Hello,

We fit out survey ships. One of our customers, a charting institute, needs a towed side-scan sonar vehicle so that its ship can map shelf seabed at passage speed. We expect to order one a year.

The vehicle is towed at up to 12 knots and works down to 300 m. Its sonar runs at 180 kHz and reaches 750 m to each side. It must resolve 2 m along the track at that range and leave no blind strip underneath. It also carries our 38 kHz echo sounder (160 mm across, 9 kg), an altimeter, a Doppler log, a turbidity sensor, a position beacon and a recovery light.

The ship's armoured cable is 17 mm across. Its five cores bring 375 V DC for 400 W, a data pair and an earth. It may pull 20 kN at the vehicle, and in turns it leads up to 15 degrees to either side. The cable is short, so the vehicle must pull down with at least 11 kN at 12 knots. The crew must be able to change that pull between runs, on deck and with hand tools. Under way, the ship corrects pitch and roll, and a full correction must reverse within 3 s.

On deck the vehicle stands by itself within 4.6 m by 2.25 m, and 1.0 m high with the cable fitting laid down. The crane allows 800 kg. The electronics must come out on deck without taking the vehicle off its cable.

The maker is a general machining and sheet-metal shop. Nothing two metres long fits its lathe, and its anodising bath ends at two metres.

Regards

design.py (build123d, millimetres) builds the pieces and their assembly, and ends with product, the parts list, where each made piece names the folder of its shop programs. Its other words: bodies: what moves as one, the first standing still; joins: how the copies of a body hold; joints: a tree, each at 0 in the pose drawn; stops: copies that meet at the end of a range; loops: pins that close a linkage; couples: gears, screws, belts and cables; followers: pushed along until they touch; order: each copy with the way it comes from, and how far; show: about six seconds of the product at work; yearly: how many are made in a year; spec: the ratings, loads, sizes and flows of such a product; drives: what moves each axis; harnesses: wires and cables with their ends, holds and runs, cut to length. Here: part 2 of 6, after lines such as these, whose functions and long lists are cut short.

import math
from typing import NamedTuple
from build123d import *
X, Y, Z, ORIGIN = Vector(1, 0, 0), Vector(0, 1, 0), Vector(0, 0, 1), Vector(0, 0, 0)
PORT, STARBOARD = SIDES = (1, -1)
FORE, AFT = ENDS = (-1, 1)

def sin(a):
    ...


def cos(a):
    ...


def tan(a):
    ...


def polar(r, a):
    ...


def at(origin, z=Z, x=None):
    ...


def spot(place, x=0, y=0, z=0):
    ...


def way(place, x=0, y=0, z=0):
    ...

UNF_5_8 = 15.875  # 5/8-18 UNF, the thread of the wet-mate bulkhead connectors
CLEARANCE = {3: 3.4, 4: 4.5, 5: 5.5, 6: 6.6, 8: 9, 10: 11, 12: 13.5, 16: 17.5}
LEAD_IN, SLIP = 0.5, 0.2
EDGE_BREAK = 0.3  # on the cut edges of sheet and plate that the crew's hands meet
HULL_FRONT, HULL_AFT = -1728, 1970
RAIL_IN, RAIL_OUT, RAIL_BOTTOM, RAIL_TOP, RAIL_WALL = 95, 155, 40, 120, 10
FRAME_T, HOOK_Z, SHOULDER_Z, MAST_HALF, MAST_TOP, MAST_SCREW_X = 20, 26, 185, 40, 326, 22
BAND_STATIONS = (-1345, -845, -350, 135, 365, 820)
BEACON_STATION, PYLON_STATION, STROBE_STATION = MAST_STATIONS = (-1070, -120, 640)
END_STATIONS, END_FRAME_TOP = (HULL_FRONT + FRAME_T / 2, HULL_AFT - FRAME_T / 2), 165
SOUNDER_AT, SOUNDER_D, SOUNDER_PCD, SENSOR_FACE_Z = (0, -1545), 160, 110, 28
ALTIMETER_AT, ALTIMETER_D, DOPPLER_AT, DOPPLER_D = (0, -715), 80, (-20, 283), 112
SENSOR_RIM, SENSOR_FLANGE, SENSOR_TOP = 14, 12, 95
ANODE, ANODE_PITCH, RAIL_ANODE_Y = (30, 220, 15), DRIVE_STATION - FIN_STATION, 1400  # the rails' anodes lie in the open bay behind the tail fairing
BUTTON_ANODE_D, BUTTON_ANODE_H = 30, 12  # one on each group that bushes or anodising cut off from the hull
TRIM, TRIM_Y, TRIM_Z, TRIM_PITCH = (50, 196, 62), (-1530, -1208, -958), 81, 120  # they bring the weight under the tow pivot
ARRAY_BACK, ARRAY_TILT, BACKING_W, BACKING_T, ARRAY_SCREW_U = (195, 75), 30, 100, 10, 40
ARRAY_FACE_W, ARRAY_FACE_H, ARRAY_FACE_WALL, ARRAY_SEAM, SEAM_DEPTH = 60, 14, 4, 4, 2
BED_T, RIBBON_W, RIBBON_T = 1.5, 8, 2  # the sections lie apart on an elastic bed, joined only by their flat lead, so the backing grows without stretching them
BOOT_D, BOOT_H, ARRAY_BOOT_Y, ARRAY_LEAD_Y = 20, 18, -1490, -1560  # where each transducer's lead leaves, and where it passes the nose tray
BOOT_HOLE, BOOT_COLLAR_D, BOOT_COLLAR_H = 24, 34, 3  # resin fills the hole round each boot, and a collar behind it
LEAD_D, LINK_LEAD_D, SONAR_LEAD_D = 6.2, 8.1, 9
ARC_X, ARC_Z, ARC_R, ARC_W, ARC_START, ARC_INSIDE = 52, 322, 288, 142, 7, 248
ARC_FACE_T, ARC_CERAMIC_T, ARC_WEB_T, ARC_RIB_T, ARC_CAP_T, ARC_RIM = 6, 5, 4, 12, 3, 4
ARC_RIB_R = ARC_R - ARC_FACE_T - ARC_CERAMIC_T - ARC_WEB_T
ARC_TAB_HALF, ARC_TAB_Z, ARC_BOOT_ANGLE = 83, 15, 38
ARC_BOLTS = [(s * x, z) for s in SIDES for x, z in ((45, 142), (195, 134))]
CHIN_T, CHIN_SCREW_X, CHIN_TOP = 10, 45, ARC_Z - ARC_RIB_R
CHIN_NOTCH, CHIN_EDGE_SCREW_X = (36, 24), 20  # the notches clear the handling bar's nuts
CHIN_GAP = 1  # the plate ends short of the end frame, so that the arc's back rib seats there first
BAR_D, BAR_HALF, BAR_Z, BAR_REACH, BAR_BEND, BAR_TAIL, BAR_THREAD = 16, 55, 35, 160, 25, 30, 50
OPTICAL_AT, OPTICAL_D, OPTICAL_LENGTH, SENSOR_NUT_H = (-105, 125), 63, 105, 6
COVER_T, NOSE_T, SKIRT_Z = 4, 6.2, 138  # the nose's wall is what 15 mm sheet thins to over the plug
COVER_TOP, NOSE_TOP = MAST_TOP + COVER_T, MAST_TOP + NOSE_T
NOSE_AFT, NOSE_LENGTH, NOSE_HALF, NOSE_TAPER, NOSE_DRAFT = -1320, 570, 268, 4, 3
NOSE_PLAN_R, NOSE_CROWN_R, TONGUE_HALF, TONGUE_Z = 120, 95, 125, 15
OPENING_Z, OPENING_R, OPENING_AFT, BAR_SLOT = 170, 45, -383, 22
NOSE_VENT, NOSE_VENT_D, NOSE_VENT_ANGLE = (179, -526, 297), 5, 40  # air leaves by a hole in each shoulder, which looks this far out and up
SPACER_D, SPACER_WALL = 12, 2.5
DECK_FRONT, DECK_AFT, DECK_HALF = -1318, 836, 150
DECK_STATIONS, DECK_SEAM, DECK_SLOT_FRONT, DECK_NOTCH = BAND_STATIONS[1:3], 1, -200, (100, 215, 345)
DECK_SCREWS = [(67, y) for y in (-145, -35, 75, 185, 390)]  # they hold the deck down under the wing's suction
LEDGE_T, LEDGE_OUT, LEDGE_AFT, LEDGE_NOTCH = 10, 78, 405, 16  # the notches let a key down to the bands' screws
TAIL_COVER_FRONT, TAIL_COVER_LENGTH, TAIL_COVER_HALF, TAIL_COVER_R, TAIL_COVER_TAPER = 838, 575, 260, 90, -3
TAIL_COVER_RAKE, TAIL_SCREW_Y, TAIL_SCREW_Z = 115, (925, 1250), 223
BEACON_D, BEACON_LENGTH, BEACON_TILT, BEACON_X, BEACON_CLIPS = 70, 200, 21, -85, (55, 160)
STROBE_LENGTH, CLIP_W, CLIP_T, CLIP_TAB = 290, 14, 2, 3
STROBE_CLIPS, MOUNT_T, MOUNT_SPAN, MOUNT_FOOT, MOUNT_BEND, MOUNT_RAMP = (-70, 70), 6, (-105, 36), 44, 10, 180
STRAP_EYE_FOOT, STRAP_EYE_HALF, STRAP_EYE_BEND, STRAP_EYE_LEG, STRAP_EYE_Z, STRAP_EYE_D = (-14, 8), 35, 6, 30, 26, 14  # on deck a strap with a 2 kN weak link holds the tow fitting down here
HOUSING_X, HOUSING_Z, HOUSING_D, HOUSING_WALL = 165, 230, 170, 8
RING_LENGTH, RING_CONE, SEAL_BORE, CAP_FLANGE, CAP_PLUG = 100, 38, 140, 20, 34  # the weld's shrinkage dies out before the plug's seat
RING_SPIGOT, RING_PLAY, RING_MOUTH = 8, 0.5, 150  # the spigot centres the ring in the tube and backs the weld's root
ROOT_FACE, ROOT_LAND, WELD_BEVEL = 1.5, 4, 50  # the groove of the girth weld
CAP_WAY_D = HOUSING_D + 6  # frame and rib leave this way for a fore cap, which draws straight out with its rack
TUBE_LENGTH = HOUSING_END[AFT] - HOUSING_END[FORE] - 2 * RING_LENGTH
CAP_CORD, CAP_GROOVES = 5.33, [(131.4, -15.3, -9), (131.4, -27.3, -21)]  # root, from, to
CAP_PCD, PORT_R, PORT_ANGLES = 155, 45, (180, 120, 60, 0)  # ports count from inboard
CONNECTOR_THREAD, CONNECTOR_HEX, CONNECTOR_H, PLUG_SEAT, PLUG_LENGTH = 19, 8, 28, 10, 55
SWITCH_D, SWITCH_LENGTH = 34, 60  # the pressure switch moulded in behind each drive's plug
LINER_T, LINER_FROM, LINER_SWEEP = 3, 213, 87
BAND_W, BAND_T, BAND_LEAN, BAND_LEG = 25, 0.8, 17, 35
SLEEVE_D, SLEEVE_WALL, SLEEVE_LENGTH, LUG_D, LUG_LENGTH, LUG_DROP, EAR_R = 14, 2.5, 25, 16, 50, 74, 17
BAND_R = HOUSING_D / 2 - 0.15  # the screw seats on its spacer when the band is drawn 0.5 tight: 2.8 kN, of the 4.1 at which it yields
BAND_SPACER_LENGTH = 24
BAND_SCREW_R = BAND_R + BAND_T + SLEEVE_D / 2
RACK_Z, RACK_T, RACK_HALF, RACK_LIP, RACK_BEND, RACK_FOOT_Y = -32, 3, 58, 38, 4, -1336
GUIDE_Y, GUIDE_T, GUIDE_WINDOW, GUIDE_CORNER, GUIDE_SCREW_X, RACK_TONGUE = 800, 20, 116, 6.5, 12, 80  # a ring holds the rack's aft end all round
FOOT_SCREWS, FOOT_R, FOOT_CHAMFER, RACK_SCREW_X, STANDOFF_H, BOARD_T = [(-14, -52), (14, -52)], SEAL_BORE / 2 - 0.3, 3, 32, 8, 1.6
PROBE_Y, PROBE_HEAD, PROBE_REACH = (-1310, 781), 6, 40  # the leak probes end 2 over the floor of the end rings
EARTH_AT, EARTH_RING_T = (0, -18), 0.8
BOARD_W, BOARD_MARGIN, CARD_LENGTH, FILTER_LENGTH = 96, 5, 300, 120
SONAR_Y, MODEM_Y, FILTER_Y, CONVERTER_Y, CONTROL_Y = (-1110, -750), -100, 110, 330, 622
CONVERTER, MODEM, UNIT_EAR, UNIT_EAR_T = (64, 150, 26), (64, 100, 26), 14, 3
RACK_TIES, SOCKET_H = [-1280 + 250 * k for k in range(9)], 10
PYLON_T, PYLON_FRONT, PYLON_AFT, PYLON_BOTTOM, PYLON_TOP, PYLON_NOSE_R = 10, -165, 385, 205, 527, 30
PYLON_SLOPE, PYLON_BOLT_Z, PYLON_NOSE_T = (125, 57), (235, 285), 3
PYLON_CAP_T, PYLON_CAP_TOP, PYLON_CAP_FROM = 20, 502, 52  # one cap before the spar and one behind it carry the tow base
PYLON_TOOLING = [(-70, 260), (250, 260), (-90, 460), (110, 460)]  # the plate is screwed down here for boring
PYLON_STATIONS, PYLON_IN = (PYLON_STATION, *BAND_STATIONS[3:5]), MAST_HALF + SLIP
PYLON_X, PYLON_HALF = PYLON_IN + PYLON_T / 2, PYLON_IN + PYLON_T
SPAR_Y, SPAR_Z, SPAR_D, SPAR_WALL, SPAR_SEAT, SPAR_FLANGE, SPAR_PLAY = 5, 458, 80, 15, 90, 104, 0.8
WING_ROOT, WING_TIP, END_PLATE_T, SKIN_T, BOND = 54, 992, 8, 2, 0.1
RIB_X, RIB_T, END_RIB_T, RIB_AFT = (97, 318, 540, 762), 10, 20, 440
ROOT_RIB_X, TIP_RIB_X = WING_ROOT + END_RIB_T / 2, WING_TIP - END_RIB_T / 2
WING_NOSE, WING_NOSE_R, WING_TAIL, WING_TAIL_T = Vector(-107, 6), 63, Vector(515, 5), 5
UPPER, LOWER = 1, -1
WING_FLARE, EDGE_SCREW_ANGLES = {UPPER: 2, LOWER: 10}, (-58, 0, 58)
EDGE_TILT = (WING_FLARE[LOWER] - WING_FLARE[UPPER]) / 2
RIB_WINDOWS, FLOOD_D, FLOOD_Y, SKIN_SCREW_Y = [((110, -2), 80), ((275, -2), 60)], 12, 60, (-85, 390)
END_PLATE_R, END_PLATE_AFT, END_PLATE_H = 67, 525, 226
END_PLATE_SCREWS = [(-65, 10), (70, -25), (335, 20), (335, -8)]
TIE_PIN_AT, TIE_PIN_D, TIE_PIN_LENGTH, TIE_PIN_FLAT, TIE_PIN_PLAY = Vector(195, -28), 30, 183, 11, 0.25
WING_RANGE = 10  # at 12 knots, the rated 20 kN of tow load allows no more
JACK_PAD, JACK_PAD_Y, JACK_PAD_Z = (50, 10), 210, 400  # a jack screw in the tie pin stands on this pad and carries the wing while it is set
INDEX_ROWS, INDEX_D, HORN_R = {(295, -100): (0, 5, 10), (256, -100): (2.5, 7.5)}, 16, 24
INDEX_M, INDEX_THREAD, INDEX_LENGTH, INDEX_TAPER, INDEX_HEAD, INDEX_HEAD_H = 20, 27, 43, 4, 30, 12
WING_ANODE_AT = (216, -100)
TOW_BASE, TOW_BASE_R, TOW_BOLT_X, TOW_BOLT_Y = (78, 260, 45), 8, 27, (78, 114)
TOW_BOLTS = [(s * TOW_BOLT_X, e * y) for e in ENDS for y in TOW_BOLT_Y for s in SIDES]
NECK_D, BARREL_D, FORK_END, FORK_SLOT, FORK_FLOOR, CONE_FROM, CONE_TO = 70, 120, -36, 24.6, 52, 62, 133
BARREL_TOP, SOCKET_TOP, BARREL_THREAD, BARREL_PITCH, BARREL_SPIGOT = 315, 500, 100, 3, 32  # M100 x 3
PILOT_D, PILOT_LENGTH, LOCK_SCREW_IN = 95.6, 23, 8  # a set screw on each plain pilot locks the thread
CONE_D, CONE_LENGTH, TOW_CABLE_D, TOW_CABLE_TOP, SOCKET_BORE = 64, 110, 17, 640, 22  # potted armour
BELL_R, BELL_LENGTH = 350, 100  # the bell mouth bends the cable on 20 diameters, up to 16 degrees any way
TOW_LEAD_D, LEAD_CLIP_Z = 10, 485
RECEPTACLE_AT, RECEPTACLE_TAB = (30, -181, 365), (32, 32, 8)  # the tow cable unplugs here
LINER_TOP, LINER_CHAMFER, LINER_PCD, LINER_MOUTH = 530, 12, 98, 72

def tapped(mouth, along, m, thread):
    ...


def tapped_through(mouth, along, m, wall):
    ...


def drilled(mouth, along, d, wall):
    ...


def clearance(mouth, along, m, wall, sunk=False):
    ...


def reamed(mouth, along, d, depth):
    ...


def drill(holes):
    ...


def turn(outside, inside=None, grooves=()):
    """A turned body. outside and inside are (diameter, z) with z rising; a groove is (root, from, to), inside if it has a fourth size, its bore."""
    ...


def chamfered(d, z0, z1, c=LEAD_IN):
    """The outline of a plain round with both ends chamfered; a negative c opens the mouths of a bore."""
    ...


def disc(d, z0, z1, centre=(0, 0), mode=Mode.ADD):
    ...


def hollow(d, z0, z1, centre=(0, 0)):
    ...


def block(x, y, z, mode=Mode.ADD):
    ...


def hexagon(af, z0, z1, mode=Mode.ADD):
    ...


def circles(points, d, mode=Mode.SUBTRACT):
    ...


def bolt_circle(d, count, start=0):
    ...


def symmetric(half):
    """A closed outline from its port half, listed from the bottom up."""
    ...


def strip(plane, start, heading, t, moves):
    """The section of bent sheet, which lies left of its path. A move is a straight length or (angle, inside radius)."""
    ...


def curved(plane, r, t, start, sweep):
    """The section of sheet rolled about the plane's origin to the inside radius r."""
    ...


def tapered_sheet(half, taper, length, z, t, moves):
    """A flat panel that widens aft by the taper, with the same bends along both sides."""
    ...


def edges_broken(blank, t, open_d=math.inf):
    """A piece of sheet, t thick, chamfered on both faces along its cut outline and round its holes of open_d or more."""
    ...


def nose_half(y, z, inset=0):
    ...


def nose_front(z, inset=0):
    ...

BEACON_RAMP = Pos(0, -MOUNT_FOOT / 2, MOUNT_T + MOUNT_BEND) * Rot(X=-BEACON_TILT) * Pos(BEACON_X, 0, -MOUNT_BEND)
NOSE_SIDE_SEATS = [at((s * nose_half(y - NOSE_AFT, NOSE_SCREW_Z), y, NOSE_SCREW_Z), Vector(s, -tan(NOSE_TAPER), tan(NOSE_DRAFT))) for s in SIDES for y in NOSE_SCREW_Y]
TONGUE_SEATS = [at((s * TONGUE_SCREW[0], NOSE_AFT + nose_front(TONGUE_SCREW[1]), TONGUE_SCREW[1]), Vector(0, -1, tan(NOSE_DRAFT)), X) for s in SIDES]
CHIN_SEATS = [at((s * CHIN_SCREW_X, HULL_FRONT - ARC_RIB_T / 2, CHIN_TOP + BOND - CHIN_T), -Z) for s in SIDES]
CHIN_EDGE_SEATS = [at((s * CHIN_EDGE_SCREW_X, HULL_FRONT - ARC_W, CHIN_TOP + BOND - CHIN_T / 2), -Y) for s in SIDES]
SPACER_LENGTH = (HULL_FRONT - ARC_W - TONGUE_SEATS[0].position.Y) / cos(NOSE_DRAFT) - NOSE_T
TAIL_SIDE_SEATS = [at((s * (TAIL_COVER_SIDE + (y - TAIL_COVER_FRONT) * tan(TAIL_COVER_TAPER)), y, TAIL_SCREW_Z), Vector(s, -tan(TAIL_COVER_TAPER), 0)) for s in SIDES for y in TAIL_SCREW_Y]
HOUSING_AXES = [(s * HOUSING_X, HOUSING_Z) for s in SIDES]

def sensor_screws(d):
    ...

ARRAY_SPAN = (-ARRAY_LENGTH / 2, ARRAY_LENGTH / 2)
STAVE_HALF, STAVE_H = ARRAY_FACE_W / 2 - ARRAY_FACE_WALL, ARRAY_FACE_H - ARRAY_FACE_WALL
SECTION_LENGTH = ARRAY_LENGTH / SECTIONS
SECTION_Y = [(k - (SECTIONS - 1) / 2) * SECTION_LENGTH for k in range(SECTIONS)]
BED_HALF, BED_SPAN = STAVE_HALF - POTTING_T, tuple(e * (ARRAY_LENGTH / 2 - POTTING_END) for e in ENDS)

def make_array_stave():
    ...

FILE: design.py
def make_array_potting():
    with BuildPart() as potting:  # fills the windows round the stave, their seams and both ends
        block((-STAVE_HALF, STAVE_HALF), ARRAY_SPAN, (0, STAVE_H))
        with Locations(*[(0, y + SECTION_LENGTH / 2, (ARRAY_FACE_H - SEAM_DEPTH) / 2) for y in SECTION_Y[:-1]]):
            Box(ARRAY_FACE_W - 2 * SEAM_DEPTH, ARRAY_SEAM, ARRAY_FACE_H - SEAM_DEPTH)
        block((-BED_HALF, BED_HALF), BED_SPAN, (0, BED_T), Mode.SUBTRACT)
        add(make_array_stave(), mode=Mode.SUBTRACT)
    return potting.part


def boot_potting(wall, root=0):
    """Resin round a boot, from the element's back through the wall, and a collar that is rooted in the wall's back."""
    turn([(BOOT_HOLE, -wall), (BOOT_HOLE, -root), (BOOT_COLLAR_D, -root), (BOOT_COLLAR_D, 1), (BOOT_HOLE, BOOT_COLLAR_H)], [(BOOT_D, -wall), (BOOT_D, BOOT_COLLAR_H)])


def make_array_boot_potting():
    with BuildPart() as potting:
        boot_potting(BACKING_T + BED_T)
    return potting.part


ARC_BOOT = at(Vector(sin(ARC_BOOT_ANGLE), 0, -cos(ARC_BOOT_ANGLE)) * ARC_RIB_R, Vector(-sin(ARC_BOOT_ANGLE), 0, cos(ARC_BOOT_ANGLE)), Y)
ARC_WEB_HOLES = [drilled(spot(ARC_BOOT, z=-ARC_WEB_T), way(ARC_BOOT, z=1), BOOT_HOLE, ARC_WEB_T)]
CHIN_FRONT = HULL_FRONT - ARC_W + ARC_RIB_T
ARC_FACE_RIB_HOLES = [*[tapped_through(spot(p, z=-NOSE_T - SPACER_LENGTH) - Y * CHIN_FRONT, way(p, z=-1), 6, ARC_RIB_T) for p in TONGUE_SEATS],
                      *[clearance(p.position - Y * CHIN_FRONT, Y, 5, ARC_RIB_T) for p in CHIN_EDGE_SEATS]]
ARC_BACK_RIB_HOLES = [*[tapped_through((x, 0, z), -Y, 8, ARC_RIB_T) for x, z in ARC_BOLTS], tapped_through((OPTICAL_AT[0], 0, OPTICAL_AT[1]), -Y, 12, ARC_RIB_T),
                      *[tapped(spot(p, z=-CHIN_T) - Y * HULL_FRONT, Z, 5, 13) for p in CHIN_SEATS]]
CHIN_PLATE_HOLES = [*[clearance(p.position, Z, 5, CHIN_T) for p in CHIN_SEATS], *[tapped(spot(p, z=-ARC_RIB_T), Y, 5, 11) for p in CHIN_EDGE_SEATS]]


def arc_layer(r, t, rim=0, mode=Mode.ADD):
    short = math.degrees(rim / ARC_R)
    extrude(curved(Plane.XZ, r, t, ARC_START - 90 + short, 90 - ARC_START - 2 * short), ARC_W / 2 - rim, both=True, mode=mode)


def make_arc_web():
    with BuildPart() as web:
        arc_layer(ARC_RIB_R, ARC_WEB_T)
        drill(ARC_WEB_HOLES)
    return web.part


def make_arc_ceramic():
    with BuildPart() as ceramic:
        arc_layer(ARC_RIB_R + ARC_WEB_T + BOND, ARC_CERAMIC_T - 2 * BOND, ARC_RIM)
        with Locations(ARC_BOOT):
            disc(BOOT_D, -ARC_WEB_T - 1, BOOT_H)
    return ceramic.part


def make_arc_potting():
    with BuildPart() as potting:  # seals the ceramic's four edges between web and face
        arc_layer(ARC_RIB_R + ARC_WEB_T, ARC_CERAMIC_T)
        arc_layer(ARC_RIB_R, ARC_R - ARC_RIB_R, ARC_RIM, Mode.SUBTRACT)
    return potting.part


def make_arc_boot_potting():
    with BuildPart() as potting:
        boot_potting(ARC_WEB_T + 1, root=1)
        add([ARC_BOOT.inverse() * part for part in (make_arc_web(), make_arc_ceramic())], mode=Mode.SUBTRACT)
    return potting.part


def make_arc_face():
    with BuildPart() as face:
        arc_layer(ARC_R - ARC_FACE_T, ARC_FACE_T)
    return face.part


def make_arc_tip():
    with BuildPart() as tip:
        block((ARC_INSIDE, ARC_RIB_R - BOND), (ARC_RIB_T - ARC_W / 2, ARC_W / 2 - ARC_RIB_T), (-ARC_WEB_T, 0))
    return tip.part


def make_arc_cap():
    with BuildPart() as cap:
        with BuildSketch():
            with Locations(((ARC_INSIDE + ARC_R) / 2, 0)):
                RectangleRounded(ARC_R - ARC_INSIDE, ARC_W, 2)
        extrude(amount=ARC_CAP_T)
    return cap.part


def arc_rib(web_top, bar_holes, holes):
    """A U that carries both quarters. Its web is closed up to web_top, but for the way of the housings' caps."""
    r = ARC_RIB_R - BOND
    with BuildPart() as rib:
        with BuildSketch(mode=Mode.PRIVATE) as opening:
            with Locations((0, ARC_Z)):
                SlotCenterToCenter(2 * ARC_X, 2 * ARC_INSIDE)
            Rectangle(4 * r, 2 * web_top, mode=Mode.SUBTRACT)
        with BuildSketch(Plane.XZ):
            with Locations((0, ARC_Z)):
                SlotCenterToCenter(2 * ARC_X, 2 * r)
            Rectangle(4 * r, 2 * ARC_Z, mode=Mode.INTERSECT)
            if bar_holes:
                symmetric([(ARC_TAB_HALF, ARC_TAB_Z), (ARC_TAB_HALF, ARC_Z - ARC_INSIDE - 1)])
                circles(bar_holes, CLEARANCE[BAR_D])
            add(opening.sketch, mode=Mode.SUBTRACT)
            circles(HOUSING_AXES, CAP_WAY_D)
        extrude(amount=ARC_RIB_T, dir=-Y)
        drill(holes)
    return rib.part


def arc_face_rib_blank():
    return arc_rib(ARC_TAB_Z, [(s * BAR_HALF, BAR_Z) for s in SIDES], ARC_FACE_RIB_HOLES)


def make_arc_face_rib():
    return edges_broken(arc_face_rib_blank(), ARC_RIB_T)


def arc_back_rib_blank():
    return arc_rib(END_FRAME_TOP, [], ARC_BACK_RIB_HOLES)


def make_arc_back_rib():
    return edges_broken(arc_back_rib_blank(), ARC_RIB_T)


def make_chin_plate():
    half, depth = CHIN_NOTCH
    with BuildPart() as plate:  # closes the belly between the front arcs
        with BuildSketch(Plane.XY.offset(CHIN_TOP + BOND)) as outline:
            symmetric([(half, CHIN_FRONT), (half, CHIN_FRONT + depth), (ARC_TAB_HALF, CHIN_FRONT + depth), (ARC_TAB_HALF, HULL_FRONT - CHIN_GAP)])
            fillet(outline.vertices(), 4)
        extrude(amount=CHIN_T, dir=-Z)
        drill(CHIN_PLATE_HOLES)
    return plate.part


def make_handling_bar():
    with BuildPart() as bar:
        with BuildLine():
            FilletPolyline((BAR_HALF, BAR_TAIL), (BAR_HALF, -BAR_REACH), (-BAR_HALF, -BAR_REACH), (-BAR_HALF, BAR_TAIL), radius=BAR_BEND)
        with BuildSketch(Plane((BAR_HALF, BAR_TAIL, 0), z_dir=-Y)):
            Circle(BAR_D / 2)
        sweep()
    return bar.part


def make_echo_sounder():
    with BuildPart() as sounder:
        turn(chamfered(SOUNDER_D, SENSOR_FACE_Z, RAIL_TOP, 2))
        for p in bolt_circle(SOUNDER_PCD, 4, 45):
            hollow(8, RAIL_TOP - 20, RAIL_TOP, p)
    return sounder.part


def belly_sensor(d):
    with BuildPart() as sensor:
        turn(chamfered(d, SENSOR_FACE_Z, SENSOR_TOP, 2))
        disc(d + 2 * SENSOR_RIM, RAIL_BOTTOM, RAIL_BOTTOM + SENSOR_FLANGE)
        for p in sensor_screws(d):
            hollow(5, RAIL_BOTTOM, RAIL_BOTTOM + SENSOR_FLANGE, p)
    return sensor.part


def make_altimeter():
    return belly_sensor(ALTIMETER_D)


def make_doppler_log():
    return belly_sensor(DOPPLER_D)


def make_optical_sensor():
    face = Plane(Z * (OPTICAL_LENGTH - OPTICAL_D / 2 + 6), Y, Z - X)  # at 45 degrees, it looks out through the opening beside the tongue
    with BuildPart() as sensor:
        turn(chamfered(OPTICAL_D, SENSOR_NUT_H, OPTICAL_LENGTH, 3))
        split(bisect_by=face, keep=Keep.BOTTOM)
        disc(12, 1 - ARC_RIB_T, SENSOR_NUT_H)
        with Locations(face):
            for p in bolt_circle(28, 3):
                hollow(10, -1, 0, p)
    return sensor.part


def make_trim_weight():
    with BuildPart() as weight:
        with BuildSketch():
            RectangleRounded(*TRIM[:2], 6)
        extrude(amount=-TRIM[2])
        for e in ENDS:
            hollow(8, -25, 0, (0, e * TRIM_PITCH / 2))
    return weight.part


def make_anode():
    with BuildPart() as anode:
        with BuildSketch():
            SlotOverall(ANODE[1], ANODE[0], rotation=90)
        extrude(amount=ANODE[2])
        fillet(anode.edges().group_by(Axis.Z)[-1], 6)
        for e in ENDS:
            hollow(CLEARANCE[6], 0, ANODE[2], (0, e * ANODE_PITCH / 2))
    return anode.part


def make_button_anode():
    with BuildPart() as anode:
        disc(BUTTON_ANODE_D, 0, BUTTON_ANODE_H)
        fillet(anode.edges().group_by(Axis.Z)[-1], 5)
        hollow(CLEARANCE[6], 0, BUTTON_ANODE_H)
    return anode.part


# ---------------------------------------------------------------- fairings and what stands on them
NOSE_FAIRING_HOLES = [*[drilled(p.position - Y * NOSE_AFT, way(p, z=-1), 7, NOSE_T) for p in NOSE_SIDE_SEATS + TONGUE_SEATS],
                      *[drilled((s * MAST_SCREW_X, BAND_STATIONS[0] - NOSE_AFT, NOSE_TOP), -Z, 7, NOSE_T) for s in SIDES],
                      *[drilled((s * NOSE_VENT[0], *NOSE_VENT[1:]), way(Rot(Z=s * NOSE_VENT_ANGLE) * Rot(X=-NOSE_VENT_ANGLE), y=1), NOSE_VENT_D, NOSE_T + 1) for s in SIDES]]


def nose_body(inset, aft, floor):
    """The nose as a solid, inset from its outer face: drafted sides, round in plan and over the crown."""
    with BuildPart() as body:
        for z in (floor, NOSE_TOP - inset):
            with BuildSketch(Plane.XY.offset(z)):
                symmetric([(nose_half(y, z, inset), y) for y in (nose_front(z, inset), aft)])
        loft(ruled=True)
        fillet([e for e in body.edges() if e.center().Y < -NOSE_LENGTH / 2 and abs(e.tangent_at(0).Z) > 0.9], NOSE_PLAN_R - inset)
        fillet([e for e in body.edges().group_by(Axis.Z)[-1] if e.center().Y < aft - 1], NOSE_CROWN_R - inset)
    return body.part


def make_nose_fairing():
    with BuildPart() as nose:
        add(nose_body(0, 0, TONGUE_Z))
        add(nose_body(NOSE_T, NOSE_T, 0), mode=Mode.SUBTRACT)
        block((-2 * NOSE_HALF, 2 * NOSE_HALF), (OPENING_AFT, 1), (0, SKIRT_Z), Mode.SUBTRACT)
        with BuildSketch(Plane.XZ.offset(-OPENING_AFT)):
            with Locations(*[(s * (TONGUE_HALF + NOSE_HALF / 2), 0) for s in SIDES]):
                RectangleRounded(NOSE_HALF, 2 * OPENING_Z, OPENING_R)
            with Locations(*[(s * BAR_HALF, 0) for s in SIDES]):
                SlotCenterToCenter(2 * BAR_Z, BAR_SLOT, rotation=90)
        extrude(amount=NOSE_LENGTH, mode=Mode.SUBTRACT)
        drill(NOSE_FAIRING_HOLES)
    return nose.part


def make_tongue_spacer():
    with BuildPart() as spacer:
        disc(SPACER_D, -2 * SPACER_LENGTH, 0)
        hollow(SPACER_D - 2 * SPACER_WALL, -2 * SPACER_LENGTH, 0)
        split(bisect_by=Plane(Z * -SPACER_LENGTH, X, Vector(0, -sin(NOSE_DRAFT), cos(NOSE_DRAFT))))
    return spacer.part


def deck_plate_blank():
    """One half of the deck. It draws out sideways under the wing, which lays the cables open."""
    with BuildPart() as deck:
        with BuildSketch() as outline:
            with Locations((DECK_SEAM / 2, DECK_FRONT)):
                Rectangle(DECK_HALF - DECK_SEAM / 2, DECK_AFT - DECK_FRONT, align=Align.MIN)
            for half, front, aft in ((WING_ROOT + 1, DECK_SLOT_FRONT, PYLON_AFT + 4), DECK_NOTCH):  # round the pylon, and under the index bolt
                with Locations((0, (front + aft) / 2)):
                    Rectangle(2 * half, aft - front, mode=Mode.SUBTRACT)
            fillet(outline.vertices(), 5)
            circles([*DECK_SCREWS, *[(MAST_SCREW_X, y) for y in (*DECK_STATIONS, BEACON_STATION, STROBE_STATION, BAND_STATIONS[-1])]], 7.5)
        extrude(amount=COVER_T / 2, both=True)
    return deck.part


def make_deck_plate():
    return edges_broken(deck_plate_blank(), COVER_T)


DECK_LEDGE_HOLES = [tapped_through((*p, LEDGE_T / 2), -Z, 6, LEDGE_T) for p in DECK_SCREWS]


def make_deck_ledge():
    with BuildPart() as ledge:  # welded along each pylon plate, from below
        with BuildSketch() as outline:
            Polygon((PYLON_HALF, PYLON_FRONT), (LEDGE_OUT, PYLON_FRONT), (LEDGE_OUT, LEDGE_AFT), (PYLON_HALF, LEDGE_AFT), align=None)
            fillet(outline.vertices().group_by(Axis.X)[-1], 8)
            with Locations(*[(LEDGE_OUT, y) for y in PYLON_STATIONS[1:]]):
                SlotCenterToCenter(2 * (LEDGE_OUT - HOUSING_X + BAND_SCREW_R), LEDGE_NOTCH, mode=Mode.SUBTRACT)
        extrude(amount=LEDGE_T / 2, both=True)
        drill(DECK_LEDGE_HOLES)
    return ledge.part


def tail_fairing_blank():
    shoulder, aft = COVER_TOP - TAIL_COVER_R, TAIL_COVER_LENGTH / cos(TAIL_COVER_TAPER)
    with BuildPart() as cover:
        tapered_sheet(TAIL_COVER_HALF - TAIL_COVER_R, TAIL_COVER_TAPER, TAIL_COVER_LENGTH, COVER_TOP - COVER_T, COVER_T, [(-90, TAIL_COVER_R - COVER_T), shoulder - SKIRT_Z])
        with BuildSketch(Plane(Pos(TAIL_COVER_HALF - TAIL_COVER_R, 0, 0) * Rot(Z=-TAIL_COVER_TAPER) * Plane.YZ.location)):
            Polygon((aft - TAIL_COVER_RAKE, SKIRT_Z - 1), (aft + 1, SKIRT_Z - 1), (aft + 1, shoulder - 4), align=None)
        rake = extrude(amount=2 * TAIL_COVER_R, mode=Mode.SUBTRACT)
        mirror(rake, Plane.YZ, mode=Mode.SUBTRACT)
        split(bisect_by=Plane(Y * EDGE_BREAK, X, Y))  # the straight front edge runs on into the shoulders
        drill([drilled(p.position - Y * TAIL_COVER_FRONT, way(p, z=-1), 7, COVER_T) for p in TAIL_SIDE_SEATS])
    return cover.part


def make_tail_fairing():
    return edges_broken(tail_fairing_blank(), COVER_T)


def clip_screw_x(d):
    return d / 2 + CLIP_T + 8


BEACON_MOUNT_HOLES = [tapped_through(spot(BEACON_RAMP, clip_screw_x(BEACON_D), -y), way(BEACON_RAMP, z=-1), 5, MOUNT_T) for y in BEACON_CLIPS]


def make_beacon_mount():
    with BuildPart() as mount:
        section = strip(Plane(X * MOUNT_SPAN[0], -Y, -X), (-MOUNT_FOOT / 2, 0), 0, MOUNT_T, [MOUNT_FOOT, (BEACON_TILT, MOUNT_BEND), MOUNT_RAMP])
        extrude(section, MOUNT_SPAN[1] - MOUNT_SPAN[0], dir=X)
        for s in SIDES:
            hollow(CLEARANCE[6], 0, MOUNT_T, (s * MAST_SCREW_X, 0))
        drill(BEACON_MOUNT_HOLES)
    return mount.part


def strap_eye_blank():
    front, aft = STRAP_EYE_FOOT
    with BuildPart() as eye:
        extrude(strip(Plane.YZ, (front, 0), 0, MOUNT_T, [aft - front, (90, STRAP_EYE_BEND), STRAP_EYE_LEG]), STRAP_EYE_HALF, both=True)
        fillet([*eye.edges().filter_by(Axis.Y).group_by(Axis.Z)[-1], *eye.edges().filter_by(Axis.Z).group_by(Axis.Y)[0]], 8)
        drill([*[clearance((s * MAST_SCREW_X, 0, MOUNT_T), -Z, 6, MOUNT_T) for s in SIDES],
               drilled((0, aft + STRAP_EYE_BEND + MOUNT_T, STRAP_EYE_Z), -Y, STRAP_EYE_D, MOUNT_T)])
    return eye.part


def make_strap_eye():
    return edges_broken(strap_eye_blank(), MOUNT_T, STRAP_EYE_D)


def canister(length):
    with BuildPart() as can:
        disc(BEACON_D, 0, length)
        fillet(can.edges().group_by(Axis.Z)[-1], 22)
        fillet(can.edges().group_by(Axis.Z)[0], 6)
    return can.part


def make_position_beacon():
    return canister(BEACON_LENGTH)


def make_recovery_strobe():
    return canister(STROBE_LENGTH)


def p_clip(d, screw, lock=0):
    """A lined band on a one-screw foot; the large one is drawn shut by a worm lock."""
    r = d / 2 + CLIP_T
    with BuildPart() as clip:
        with BuildSketch(Plane.XZ):
            circles([(0, r + 0.5)], 2 * r, Mode.ADD)
            Polygon((-3, 0), (clip_screw_x(d) + 7, 0), (clip_screw_x(d) + 7, CLIP_TAB), (-3, CLIP_TAB), align=None)
            if lock:
                circles([Vector(0, r) + polar(r + lock / 3, 125)], lock, Mode.ADD)
            circles([(0, r + 0.5)], d)
        extrude(amount=CLIP_W / 2, both=True)
        hollow(CLEARANCE[screw], 0, CLIP_TAB, (clip_screw_x(d), 0))
    return clip.part


def clip_axis(d):
    return d / 2 + CLIP_T + 0.5


def make_beacon_clip():
    return p_clip(BEACON_D, 5, lock=14)


def make_tow_lead_clip():
    return p_clip(TOW_LEAD_D, 5)


def make_lead_clip():
    return p_clip(LEAD_D, 5)


def make_arc_lead_clip():
    return p_clip(SONAR_LEAD_D, 5)


# ---------------------------------------------------------------- pressure housings
TUBE_BORE = HOUSING_D - 2 * HOUSING_WALL
RING_TIP, WELD_ROOT = -RING_LENGTH - RING_SPIGOT, TUBE_BORE + 2 * ROOT_FACE

WELD_GROOVE = [(WELD_ROOT, -RING_LENGTH), (WELD_ROOT, ROOT_LAND - RING_LENGTH), (HOUSING_D, ROOT_LAND - RING_LENGTH + (HOUSING_WALL - ROOT_FACE) * tan(WELD_BEVEL))]
RING_OUTSIDE = [*chamfered(TUBE_BORE - RING_PLAY, RING_TIP, 0)[:2], (TUBE_BORE - RING_PLAY, -RING_LENGTH), *WELD_GROOVE, *chamfered(HOUSING_D, RING_TIP, 0)[2:]]
RING_INSIDE = [(RING_MOUTH, RING_TIP), (SEAL_BORE, RING_CONE - RING_LENGTH), (SEAL_BORE, -4), (SEAL_BORE + 2.6, 0)]  # a cone lifts the rack's guide in; 18 degree lead-in for the seals
CAP_OUTSIDE = [(SEAL_BORE - 2.1, -CAP_PLUG), (SEAL_BORE - 0.1, 2 - CAP_PLUG), (SEAL_BORE - 0.1, 0), *chamfered(HOUSING_D, 0, CAP_FLANGE)]
END_RING_HOLES = [tapped((*p, 0), -Z, 6, 12) for p in bolt_circle(CAP_PCD, 4, 45)]
END_CAP_HOLES = [*[clearance((*p, CAP_FLANGE), -Z, 6, CAP_FLANGE) for p in bolt_circle(CAP_PCD, 4, 45)],
                 *[tapped_through((*p, CAP_FLANGE), -Z, 6, CAP_FLANGE) for p in bolt_circle(CAP_PCD, 2, 90)],  # two M6 x 50 screws jack the cap out here
                 *[tapped(polar(PORT_R, a) + Z * CAP_FLANGE, -Z, UNF_5_8, CONNECTOR_THREAD + 3)._replace(depth=CAP_FLANGE + CAP_PLUG + 1) for a in PORT_ANGLES],
                 tapped(Z * CAP_FLANGE, -Z, 12, 16)._replace(depth=CAP_FLANGE + CAP_PLUG + 1),
                 *[tapped((*p, -CAP_PLUG), Z, 6, 12) for p in FOOT_SCREWS], tapped((*EARTH_AT, -CAP_PLUG), Z, 4, 9)]


def make_housing_tube():
    with BuildPart() as tube:
        disc(HOUSING_D, 0, TUBE_LENGTH)
        hollow(TUBE_BORE, 0, TUBE_LENGTH)
    return tube.part


def make_end_ring():
    with BuildPart() as ring:  # the seal bore is a ring welded on, as the whole tube fits no lathe here
        turn(RING_OUTSIDE, RING_INSIDE)
        drill(END_RING_HOLES)
    return ring.part


def make_girth_weld():
    with BuildPart() as weld:  # fused through the root face under an argon purge, filled, dressed flush, dye-checked and proved at 45 bar
        turn([(HOUSING_D, -RING_LENGTH)], WELD_GROOVE)
    return weld.part


def make_end_cap():
    with BuildPart() as cap:
        turn(CAP_OUTSIDE, grooves=CAP_GROOVES)
        drill(END_CAP_HOLES)
    return cap.part


def o_ring(root, cord):
    with BuildPart() as ring:
        Torus((root + cord) / 2, cord / 2)
    return ring.part


def make_cap_o_ring():
    return o_ring(CAP_GROOVES[0][0], CAP_CORD)


def make_vent_plug():
    with BuildPart() as plug:
        disc(12, -12, 0)
        disc(20, 0, 6)
        hexagon(6, 1, 6, Mode.SUBTRACT)
    return plug.part


def make_bulkhead_connector():
    with BuildPart() as connector:
        disc(UNF_5_8, -CONNECTOR_THREAD, 0)
        hexagon(22, 0, CONNECTOR_HEX)
        disc(16, CONNECTOR_HEX, CONNECTOR_H)
    return connector.part


def make_cable_plug():
    with BuildPart() as plug:
        turn([(21, 0), (22, 1), (22, 30), (17, 32), (12, PLUG_LENGTH)])
        hollow(16, 0, CONNECTOR_H - PLUG_SEAT)
    return plug.part


def make_drive_plug():
    length = PLUG_LENGTH + SWITCH_LENGTH
    with BuildPart() as plug:
        turn([(21, 0), (22, 1), (22, 40), (SWITCH_D, 46), (SWITCH_D, length - 11), (12, length)])
        hollow(16, 0, CONNECTOR_H - PLUG_SEAT)
    return plug.part


def make_pressure_sensor():
    with BuildPart() as sensor:
        disc(UNF_5_8, -CONNECTOR_THREAD, 0)
        hexagon(22, 0, 14)
        hollow(10, 11, 14)
    return sensor.part


def make_saddle_liner():
    with BuildPart() as liner:
        extrude(curved(Plane.XZ, HOUSING_D / 2, LINER_T, LINER_FROM, LINER_SWEEP), FRAME_T / 2, both=True)
    return liner.part


def make_band():
    with BuildPart() as band:
        extrude(strip(Plane.XZ, (-BAND_R, SHOULDER_Z - HOUSING_Z), 90, BAND_T, [HOUSING_Z - SHOULDER_Z, (-180 - BAND_LEAN, BAND_R), BAND_LEG]), BAND_W / 2, both=True)
    return band.part


def make_band_sleeve():
    return make_ring(SLEEVE_D - 2 * SLEEVE_WALL, SLEEVE_D, SLEEVE_LENGTH)


def make_band_spacer():
    return make_ring(SLEEVE_D - 2 * SLEEVE_WALL, SLEEVE_D, BAND_SPACER_LENGTH)


BAND_LUG_OUTSIDE = chamfered(LUG_D, -LUG_LENGTH / 2, LUG_LENGTH / 2, 1)
BAND_LUG_HOLES = [tapped_through(X * LUG_D / 2, -X, 8, LUG_D)]


def make_band_lug():
    with BuildPart() as lug:
        turn(BAND_LUG_OUTSIDE)
        drill(BAND_LUG_HOLES)
    return lug.part


def board_holes(length):
    return [(s * (BOARD_W / 2 - BOARD_MARGIN), e * (length / 2 - BOARD_MARGIN)) for s in SIDES for e in ((FORE, 0, AFT) if length == CARD_LENGTH else ENDS)]


def unit_holes(size):
    return [(e * (size[0] / 2 - 8), e * (size[1] + UNIT_EAR) / 2) for e in ENDS]


CARDS = (*[(y, CARD_LENGTH) for y in (*SONAR_Y, CONTROL_Y)], (FILTER_Y, FILTER_LENGTH))
UNITS = ((MODEM_Y, MODEM), (CONVERTER_Y, CONVERTER))
RACK_HOLES = [*[tapped_through((x, y + v, RACK_T), -Z, 3, RACK_T) for y, length in CARDS for x, v in board_holes(length)],
              *[tapped_through((x, y + v, RACK_T), -Z, 3, RACK_T) for y, size in UNITS for x, v in unit_holes(size)], *[tapped_through((0, y, RACK_T), -Z, 6, RACK_T) for y in PROBE_Y]]
RACK_SCREWS = [(s * x, y) for x, y in ((RACK_SCREW_X, RACK_FOOT_Y), (GUIDE_SCREW_X, GUIDE_Y)) for s in SIDES]
GUIDE_OUTSIDE = chamfered(2 * FOOT_R, -GUIDE_T / 2, GUIDE_T / 2, FOOT_CHAMFER)
RACK_GUIDE_HOLES = [*[drilled((s * GUIDE_SCREW_X, FOOT_R, 0), -Y, 9, FOOT_R - GUIDE_WINDOW / 2 + 3) for s in SIDES],  # tap and driver pass here
                    *[tapped((s * GUIDE_SCREW_X, RACK_Z, 0), -Y, 6, 15) for s in SIDES]]
RACK_FOOT_HOLES = [*[clearance((x, FRAME_T / 2, z), -Y, 6, FRAME_T) for x, z in FOOT_SCREWS], *[tapped((s * RACK_SCREW_X, 0, RACK_Z), -Z, 6, 15) for s in SIDES]]


def make_rack():
    front, aft, bend = RACK_FOOT_Y - FRAME_T / 2 + 1, GUIDE_Y - GUIDE_T / 2 - 1, (90, RACK_BEND)
    with BuildPart() as rack:
        moves = [RACK_LIP, bend, 2 * (RACK_HALF - RACK_BEND - RACK_T), bend, RACK_LIP]
        extrude(strip(Plane.XZ.offset(-front), (-RACK_HALF, RACK_LIP + RACK_BEND + RACK_T), -90, RACK_T, moves), aft - front, dir=Y)
        block((-RACK_TONGUE / 2, RACK_TONGUE / 2), (aft, GUIDE_Y + GUIDE_T / 2), (0, RACK_T))
        with BuildSketch():
            circles(RACK_SCREWS, CLEARANCE[6], Mode.ADD)
        extrude(amount=RACK_T, mode=Mode.SUBTRACT)
        with BuildSketch(Plane.YZ):
            with Locations(*[(y, RACK_LIP - 2) for y in RACK_TIES]):
                SlotOverall(10, 4)
        extrude(amount=RACK_HALF, both=True, mode=Mode.SUBTRACT)
        drill(RACK_HOLES)
    return rack.part


def rack_foot_blank():
    with BuildPart() as blank:
        with BuildSketch(Plane.XZ):
            Circle(FOOT_R)
            with Locations((0, RACK_Z - FOOT_R)):
                Rectangle(2 * FOOT_R, 2 * FOOT_R, mode=Mode.INTERSECT)
        extrude(amount=FRAME_T / 2, both=True)
    return blank.part


def make_rack_foot():
    with BuildPart() as foot:
        add(rack_foot_blank())
        chamfer(foot.edges().filter_by(GeomType.CIRCLE), FOOT_CHAMFER)
        drill(RACK_FOOT_HOLES)
    return foot.part


def make_rack_guide():
    with BuildPart() as guide:  # the leads to the aft cap pass its window
        turn(GUIDE_OUTSIDE)
        with BuildSketch() as window:
            Circle(GUIDE_WINDOW / 2)
            with Locations((0, RACK_Z + GUIDE_WINDOW / 2)):
                Rectangle(GUIDE_WINDOW + 2, GUIDE_WINDOW, mode=Mode.INTERSECT)
            fillet(window.vertices().group_by(Axis.Y)[0], GUIDE_CORNER)
        extrude(amount=GUIDE_T, both=True, mode=Mode.SUBTRACT)
        drill(RACK_GUIDE_HOLES)
    return guide.part


def make_leak_probe():
    with BuildPart() as probe:
        hexagon(10, 0, PROBE_HEAD)
        disc(6, -8, 0)
        disc(4.5, -PROBE_REACH, -8)
    return probe.part


def card(length):
    with BuildPart() as board:
        with BuildSketch():
            Rectangle(BOARD_W, length)
            circles(board_holes(length), 3.2)
        extrude(amount=BOARD_T)
    return board.part


def make_sonar_board():
    return card(CARD_LENGTH)


def make_control_board():
    return card(CARD_LENGTH)


def make_filter_board():
    return card(FILTER_LENGTH)


def unit_socket(size, end):
    return Pos(0, end * (size[1] / 2 - 15), size[2] + SOCKET_H)


def rack_unit(size, sockets):
    w, length, h = size
    with BuildPart() as unit:
        block((-w / 2, w / 2), (-length / 2, length / 2), (0, h))
        block((-w / 2, w / 2), (-length / 2 - UNIT_EAR, length / 2 + UNIT_EAR), (0, UNIT_EAR_T))
        for p in unit_holes(size):
            hollow(CLEARANCE[3], 0, UNIT_EAR_T, p)
        for end, (a, b) in sockets.items():
            with BuildSketch(Plane(unit_socket(size, end))):
                Rectangle(a + 2, b + 2)
                Rectangle(a, b, mode=Mode.SUBTRACT)
            extrude(amount=-SOCKET_H)
    return unit.part


def make_converter():
    return rack_unit(CONVERTER, {FORE: (10, 10), AFT: (10, 10)})  # Mini-Fit sockets, rated 600 V


def make_modem():
    return rack_unit(MODEM, {FORE: (7.2, 7.2), AFT: (13.2, 7.2)})  # Micro-Fit sockets


def make_heading_sensor():
    return rack_unit(MODEM, {AFT: (7.2, 7.2)})


def make_standoff(length):
    with BuildPart() as post:
        hexagon(5.5, 0, length)
        disc(3, -6, 0)
        hollow(3, length - 6, length)
    return post.part


# ---------------------------------------------------------------- pylon and wing
SPAR_AT = Vector(SPAR_Y, SPAR_Z)
INDEX_POINTS = [SPAR_AT + Vector(p).rotate(Axis.Z, a) for p, angles in INDEX_ROWS.items() for a in angles]
PYLON_PLATE_HOLES = [*[clearance((PYLON_T / 2, y, z), -X, 10, PYLON_T) for y in PYLON_STATIONS for z in PYLON_BOLT_Z],
                     *[clearance((PYLON_T / 2, *p), -X, 6, PYLON_T) for p in PYLON_TOOLING]]
PYLON_INDEX_HOLES = [reamed((PYLON_T / 2, p.X, p.Y), -X, INDEX_D, PYLON_T + 2) for p in INDEX_POINTS]
PYLON_CAP_HOLES = [tapped_through((x, y, PYLON_CAP_T), -Z, 12, PYLON_CAP_T) for x, y in TOW_BOLTS if y > 0]
PYLON_CLIP_HOLES = [tapped((0, PYLON_FRONT, LEAD_CLIP_Z), Y, 5, 9)]
RECEPTACLE_TAB_HOLES = [tapped_through(ORIGIN, -Z, UNF_5_8, RECEPTACLE_TAB[2])]


def pylon_plate_blank():
    r, rest, play = TIE_PIN_AT.length, math.degrees(math.atan2(TIE_PIN_AT.Y, TIE_PIN_AT.X)), 1.5
    short = math.degrees(play / r)  # the slot's ends are the wing's stops
    with BuildPart() as plate:
        with BuildSketch(Plane.YZ) as outline:
            Polygon((PYLON_FRONT, PYLON_BOTTOM), (PYLON_AFT, PYLON_BOTTOM), (PYLON_AFT, PYLON_TOP - PYLON_SLOPE[1]), (PYLON_AFT - PYLON_SLOPE[0], PYLON_TOP),
                    (PYLON_FRONT, PYLON_TOP), align=None)
            fillet(outline.vertices(), PYLON_NOSE_R)
            circles([SPAR_AT], SPAR_SEAT)
            track = Edge.make_three_point_arc(*[SPAR_AT + polar(r, rest + a) for a in (short, WING_RANGE / 2, WING_RANGE - short)])
            SlotArc(track, TIE_PIN_D + 2 * play, mode=Mode.SUBTRACT)
        extrude(amount=PYLON_T / 2, both=True)
        drill(PYLON_PLATE_HOLES + PYLON_INDEX_HOLES + PYLON_CLIP_HOLES)
    return plate.part


def make_pylon_plate():
    return edges_broken(pylon_plate_blank(), PYLON_T)


def make_pylon_cap():
    with BuildPart() as cap:
        block((-PYLON_IN, PYLON_IN), (PYLON_CAP_FROM, TOW_BASE[1] / 2), (0, PYLON_CAP_T))
        drill(PYLON_CAP_HOLES)
    return cap.part


def make_pylon_nose():
    moves = [(90, PYLON_NOSE_R - PYLON_NOSE_T), PYLON_TOP - PYLON_NOSE_R - MAST_TOP]
    with BuildPart() as nose:
        extrude(strip(Plane.YZ, (PYLON_FRONT + PYLON_NOSE_R, PYLON_TOP), 180, PYLON_NOSE_T, moves), PYLON_IN, both=True)
    return nose.part


def make_jack_pad():
    with BuildPart() as pad:
        block((-PYLON_IN, PYLON_IN), (-JACK_PAD[0] / 2, JACK_PAD[0] / 2), (-JACK_PAD[1], 0))
    return pad.part


def make_receptacle_tab():
    w, reach, t = RECEPTACLE_TAB
    with BuildPart() as tab:
        with BuildSketch() as outline:
            Rectangle(w, reach)
            fillet(outline.vertices().group_by(Axis.Y)[0], 10)
        extrude(amount=-t)
        drill(RECEPTACLE_TAB_HOLES)
    return tab.part


SPAR_BUSH_RIM = WING_ROOT - PYLON_HALF - 0.5
SPAR_BUSH_OUTSIDE = [(SPAR_SEAT - 1, -PYLON_T), (SPAR_SEAT + 0.08, 1 - PYLON_T), (SPAR_SEAT + 0.08, 0), (SPAR_FLANGE, 0), (SPAR_FLANGE, SPAR_BUSH_RIM)]
SPAR_BUSH_INSIDE = chamfered(SPAR_D + SPAR_PLAY, -PYLON_T, SPAR_BUSH_RIM, -1)


def make_spar_bush():
    with BuildPart() as bush:
        turn(SPAR_BUSH_OUTSIDE, SPAR_BUSH_INSIDE)
    return bush.part


def wing_arc(skin):
    """Centre, outer radius, start angle and sweep of the arc that runs from the round nose to the trailing edge."""
    start = skin * (90 + WING_FLARE[skin])
    chord = WING_TAIL + Vector(0, skin * WING_TAIL_T / 2) - WING_NOSE - polar(WING_NOSE_R, start)
    half = WING_FLARE[skin] - skin * math.degrees(math.atan2(chord.Y, chord.X))
    r = chord.length / (2 * sin(half))
    return WING_NOSE + polar(WING_NOSE_R - r, start), r, start, -skin * 2 * half


def skin_seat(skin, x, y=0):
    """The place on a skin's outside, square over the wing's point y; z points out."""
    centre, r = wing_arc(skin)[:2]
    out = (Vector(y, 0) - centre).normalized()
    return at((x, centre.X + out.X * r, centre.Y + out.Y * r), Vector(0, out.X, out.Y), X)


def edge_seat(x, angle):
    out = Vector(0, -cos(angle), sin(angle))
    return at(X * x + out * WING_NOSE_R, out, X)


LEADING_EDGE = Pos(0, WING_NOSE.X, WING_NOSE.Y) * Rot(X=-EDGE_TILT)
ALL_RIB_X = (ROOT_RIB_X, *RIB_X, TIP_RIB_X)
SPAR_SCREW_WAY = way(skin_seat(UPPER, 0), z=-1)
SKIN_RIB_X = {UPPER: ALL_RIB_X, LOWER: ALL_RIB_X[1:]}  # the lower skin ends beside the root rib's horn


def rib_holes(*skins):
    seats = [*[LEADING_EDGE * edge_seat(0, a) for a in EDGE_SCREW_ANGLES], *[skin_seat(skin, 0, y) for skin in skins for y in SKIN_SCREW_Y]]
    return [tapped(spot(p, z=-SKIN_T - BOND), way(p, z=-1), 4, 10) for p in seats]


WING_RIB_HOLES = rib_holes(UPPER, LOWER)
SPAR_SCREW_HOLE = clearance(spot(skin_seat(UPPER, 0), z=-SKIN_T - BOND), SPAR_SCREW_WAY, 8, 30)
ROOT_RIB_HOLES = [*rib_holes(UPPER), *[tapped_through((END_RIB_T / 2, *p), -X, INDEX_M, END_RIB_T) for p in INDEX_ROWS], tapped_through((END_RIB_T / 2, *WING_ANODE_AT), -X, 6, END_RIB_T)]
TIP_RIB_HOLES = [*WING_RIB_HOLES, SPAR_SCREW_HOLE, *[tapped_through((END_RIB_T / 2, *p), -X, 6, END_RIB_T) for p in END_PLATE_SCREWS]]
SPAR_HOLES = [tapped_through(X * s * TIP_RIB_X - SPAR_SCREW_WAY * SPAR_D / 2, SPAR_SCREW_WAY, 8, SPAR_WALL) for s in SIDES]  # at the tips only, where the spar is not bent
END_PLATE_HOLES = [clearance((END_PLATE_T / 2, *p), -X, 6, END_PLATE_T) for p in END_PLATE_SCREWS]


def rib_outline():
    inset = SKIN_T + BOND
    with BuildSketch() as outline:
        with BuildLine():
            upper, lower = [ThreePointArc(*[c + polar(r - inset, a + sweep * f) for f in (0, 0.5, 1)]) for c, r, a, sweep in map(wing_arc, (UPPER, LOWER))]
            ThreePointArc(upper @ 0, WING_NOSE + polar(WING_NOSE_R - inset, 180), lower @ 0)
            Line(upper @ 1, lower @ 1)
        make_face()
        Rectangle(2 * RIB_AFT, 4 * WING_NOSE_R, mode=Mode.INTERSECT)
        Circle((SPAR_D + SPAR_PLAY) / 2, mode=Mode.SUBTRACT)
    return outline.sketch


def make_wing_rib():
    with BuildPart() as rib:
        with BuildSketch(Plane.YZ):
            add(rib_outline())
            for centre, d in RIB_WINDOWS:
                circles([centre], d)
        extrude(amount=RIB_T / 2, both=True)
        drill(WING_RIB_HOLES)
    return rib.part


def make_root_rib():
    (aft, z), front = max(INDEX_ROWS), WING_ANODE_AT[0]
    with BuildPart() as rib:
        with BuildSketch(Plane.YZ):
            add(rib_outline())
            with Locations(((aft + front) / 2, (z - HORN_R) / 2)):
                RectangleRounded(aft - front + 2 * HORN_R, HORN_R - z, HORN_R)
            circles([TIE_PIN_AT], TIE_PIN_D + 2 * TIE_PIN_PLAY)
            with Locations(TIE_PIN_AT + X * (TIE_PIN_FLAT + TIE_PIN_PLAY)):
                Rectangle(TIE_PIN_D / 4, 0.8 * TIE_PIN_D, align=(Align.MIN, Align.CENTER))
        extrude(amount=END_RIB_T / 2, both=True)
        drill(ROOT_RIB_HOLES)
    return rib.part


def make_tip_rib():
    with BuildPart() as rib:
        with BuildSketch(Plane.YZ):
            add(rib_outline())
        extrude(amount=END_RIB_T / 2, both=True)
        drill(TIP_RIB_HOLES)
    return rib.part


EDGE_SWEEP = 180 - sum(WING_FLARE.values()) - 0.4
SKIN_FROM = {UPPER: WING_ROOT, LOWER: WING_ROOT + END_RIB_T + 0.5}
SKIN_HOLES = {UPPER: [(TIP_RIB_X, 0, CLEARANCE[8])], LOWER: [((a + b) / 2, FLOOD_Y, FLOOD_D) for a, b in zip(RIB_X, ALL_RIB_X[2:])]}


def make_leading_edge():
    with BuildPart() as edge:
        extrude(curved(Plane.YZ.offset(WING_ROOT), WING_NOSE_R - SKIN_T, SKIN_T, 180 - EDGE_SWEEP / 2, EDGE_SWEEP), WING_TIP - WING_ROOT, dir=X)
        drill([clearance(edge_seat(x, a).position, way(edge_seat(x, a), z=-1), 4, SKIN_T) for x in ALL_RIB_X for a in EDGE_SCREW_ANGLES])
    return edge.part


def wing_skin(side, skin):
    centre, r, start, sweep = wing_arc(skin)
    with BuildPart() as sheet:
        section = curved(Plane((SKIN_FROM[skin], centre.X, centre.Y), Y, X), r - SKIN_T, SKIN_T, min(start, start + sweep), abs(sweep))
        extrude(section, WING_TIP - SKIN_FROM[skin], dir=X)
        holes = [*SKIN_HOLES[skin], *[(x, y, CLEARANCE[4]) for x in SKIN_RIB_X[skin] for y in SKIN_SCREW_Y]]
        drill([drilled(skin_seat(skin, x, y).position, way(skin_seat(skin, x, y), z=-1), d, SKIN_T) for x, y, d in holes])
        if side == STARBOARD:
            mirror(about=Plane.YZ, mode=Mode.REPLACE)
    return sheet.part


def make_port_upper_skin():
    return edges_broken(wing_skin(PORT, UPPER), SKIN_T)


def make_port_lower_skin():
    return edges_broken(wing_skin(PORT, LOWER), SKIN_T, FLOOD_D)


def make_starboard_upper_skin():
    return edges_broken(wing_skin(STARBOARD, UPPER), SKIN_T)


def make_starboard_lower_skin():
    return edges_broken(wing_skin(STARBOARD, LOWER), SKIN_T, FLOOD_D)


def make_spar():
    with BuildPart() as spar:
        with BuildSketch(Plane.YZ):
            Circle(SPAR_D / 2)
            Circle(SPAR_D / 2 - SPAR_WALL, mode=Mode.SUBTRACT)
        extrude(amount=WING_TIP - 0.5, both=True)
        drill(SPAR_HOLES)
    return spar.part


def end_plate_blank():
    top, bottom = [WING_NOSE + polar(END_PLATE_R, s * 94) for s in (UPPER, LOWER)]
    with BuildPart() as plate:
        with BuildSketch(Plane.YZ) as outline:
            with BuildLine():
                ThreePointArc(top, WING_NOSE + polar(END_PLATE_R, 180), bottom)
                Polyline(bottom, (END_PLATE_AFT, WING_TAIL.Y - END_PLATE_H / 2), (END_PLATE_AFT, WING_TAIL.Y + END_PLATE_H / 2), top)
            make_face()
            fillet(outline.vertices().group_by(Axis.X)[-1], 3)
        extrude(amount=END_PLATE_T / 2, both=True)
        drill(END_PLATE_HOLES)
    return plate.part


def make_end_plate():
    return edges_broken(end_plate_blank(), END_PLATE_T)


TIE_PIN_OUTSIDE = chamfered(TIE_PIN_D, -TIE_PIN_LENGTH / 2, TIE_PIN_LENGTH / 2, 2)
TIE_PIN_HOLES = [tapped_through(Y * TIE_PIN_D / 2, -Y, 12, TIE_PIN_D)]
TIE_PIN_SHOULDER = WING_ROOT - 1
INDEX_NOSE = INDEX_D - 0.1
INDEX_BOLT_OUTSIDE = [(INDEX_NOSE - 5, -INDEX_LENGTH), (INDEX_NOSE, INDEX_TAPER - INDEX_LENGTH), (INDEX_NOSE, -INDEX_THREAD), (INDEX_M, 2 - INDEX_THREAD), (INDEX_M, 0),
                      (INDEX_HEAD + 4, 0), (INDEX_HEAD + 4, INDEX_HEAD_H - 1.5), (INDEX_HEAD - 1, INDEX_HEAD_H)]
INDEX_BOLT_GROOVES = [(16.8, -4, 0)]  # the thread runs out under the spring washer


def make_tie_pin():
    with BuildPart() as pin:
        turn(TIE_PIN_OUTSIDE)
        for s in SIDES:  # flats in the root ribs keep the jack screw upright
            block((TIE_PIN_FLAT, TIE_PIN_D), (-TIE_PIN_D, TIE_PIN_D), (s * TIE_PIN_SHOULDER, s * TIE_PIN_LENGTH), Mode.SUBTRACT)
        drill(TIE_PIN_HOLES)
    return pin.part


def make_index_bolt():
    with BuildPart() as bolt:
        turn(INDEX_BOLT_OUTSIDE, grooves=INDEX_BOLT_GROOVES)
        hexagon(INDEX_HEAD, -INDEX_LENGTH, INDEX_HEAD_H, Mode.INTERSECT)
    return bolt.part


# ---------------------------------------------------------------- tow fitting
FORK_THREAD_END, SOCKET_THREAD_END, THREAD_RELIEF = CONE_TO + BARREL_SPIGOT, BARREL_TOP - BARREL_SPIGOT, 2 * BARREL_PITCH
SPIGOT_TOP, SOCKET_FOOT = FORK_THREAD_END + PILOT_LENGTH, SOCKET_THREAD_END - PILOT_LENGTH
FORK_OUTSIDE = [(40, FORK_END), (NECK_D, FORK_END + 14), (NECK_D, CONE_FROM), (BARREL_D, CONE_TO - 3), (BARREL_D, CONE_TO),
                (BARREL_THREAD, CONE_TO), (BARREL_THREAD, FORK_THREAD_END - 2), (PILOT_D, FORK_THREAD_END), (PILOT_D, SPIGOT_TOP - 1), (PILOT_D - 2, SPIGOT_TOP)]
FORK_GROOVES = [(PILOT_D, CONE_TO, CONE_TO + THREAD_RELIEF)]
BARREL_OUTSIDE = chamfered(BARREL_D, CONE_TO, BARREL_TOP)
BARREL_BORE, BARREL_THREAD_DEPTH = BARREL_THREAD - BARREL_PITCH, BARREL_SPIGOT + 6
TOW_BARREL_HOLES = [tapped_through((0, BARREL_D / 2, z), -Y, 10, (BARREL_D - BARREL_BORE) / 2) for z in (SPIGOT_TOP - LOCK_SCREW_IN, SOCKET_FOOT + LOCK_SCREW_IN)]
SOCKET_OUTSIDE = [(PILOT_D - 2, SOCKET_FOOT), (PILOT_D, SOCKET_FOOT + 1), (PILOT_D, SOCKET_THREAD_END), (BARREL_THREAD, SOCKET_THREAD_END + 2), (BARREL_THREAD, BARREL_TOP),
                  *chamfered(BARREL_D, BARREL_TOP, SOCKET_TOP, 1)]
SOCKET_INSIDE = [(CONE_D, SOCKET_FOOT), (SOCKET_BORE + 3, SOCKET_FOOT + CONE_LENGTH), (SOCKET_BORE, SOCKET_FOOT + CONE_LENGTH), (SOCKET_BORE, SOCKET_TOP)]
SOCKET_GROOVES = [(PILOT_D, BARREL_TOP - THREAD_RELIEF, BARREL_TOP)]
BELL_MOUTH = SOCKET_BORE + 2 * (BELL_R - math.sqrt(BELL_R ** 2 - BELL_LENGTH ** 2))
CABLE_SOCKET_HOLES = [tapped((*p, SOCKET_TOP), -Z, 8, 18) for p in bolt_circle(LINER_PCD, 4)]
PIN_END = NECK_D / 2 + SLIP  # the keeper seats on the pin, and leaves the fork free
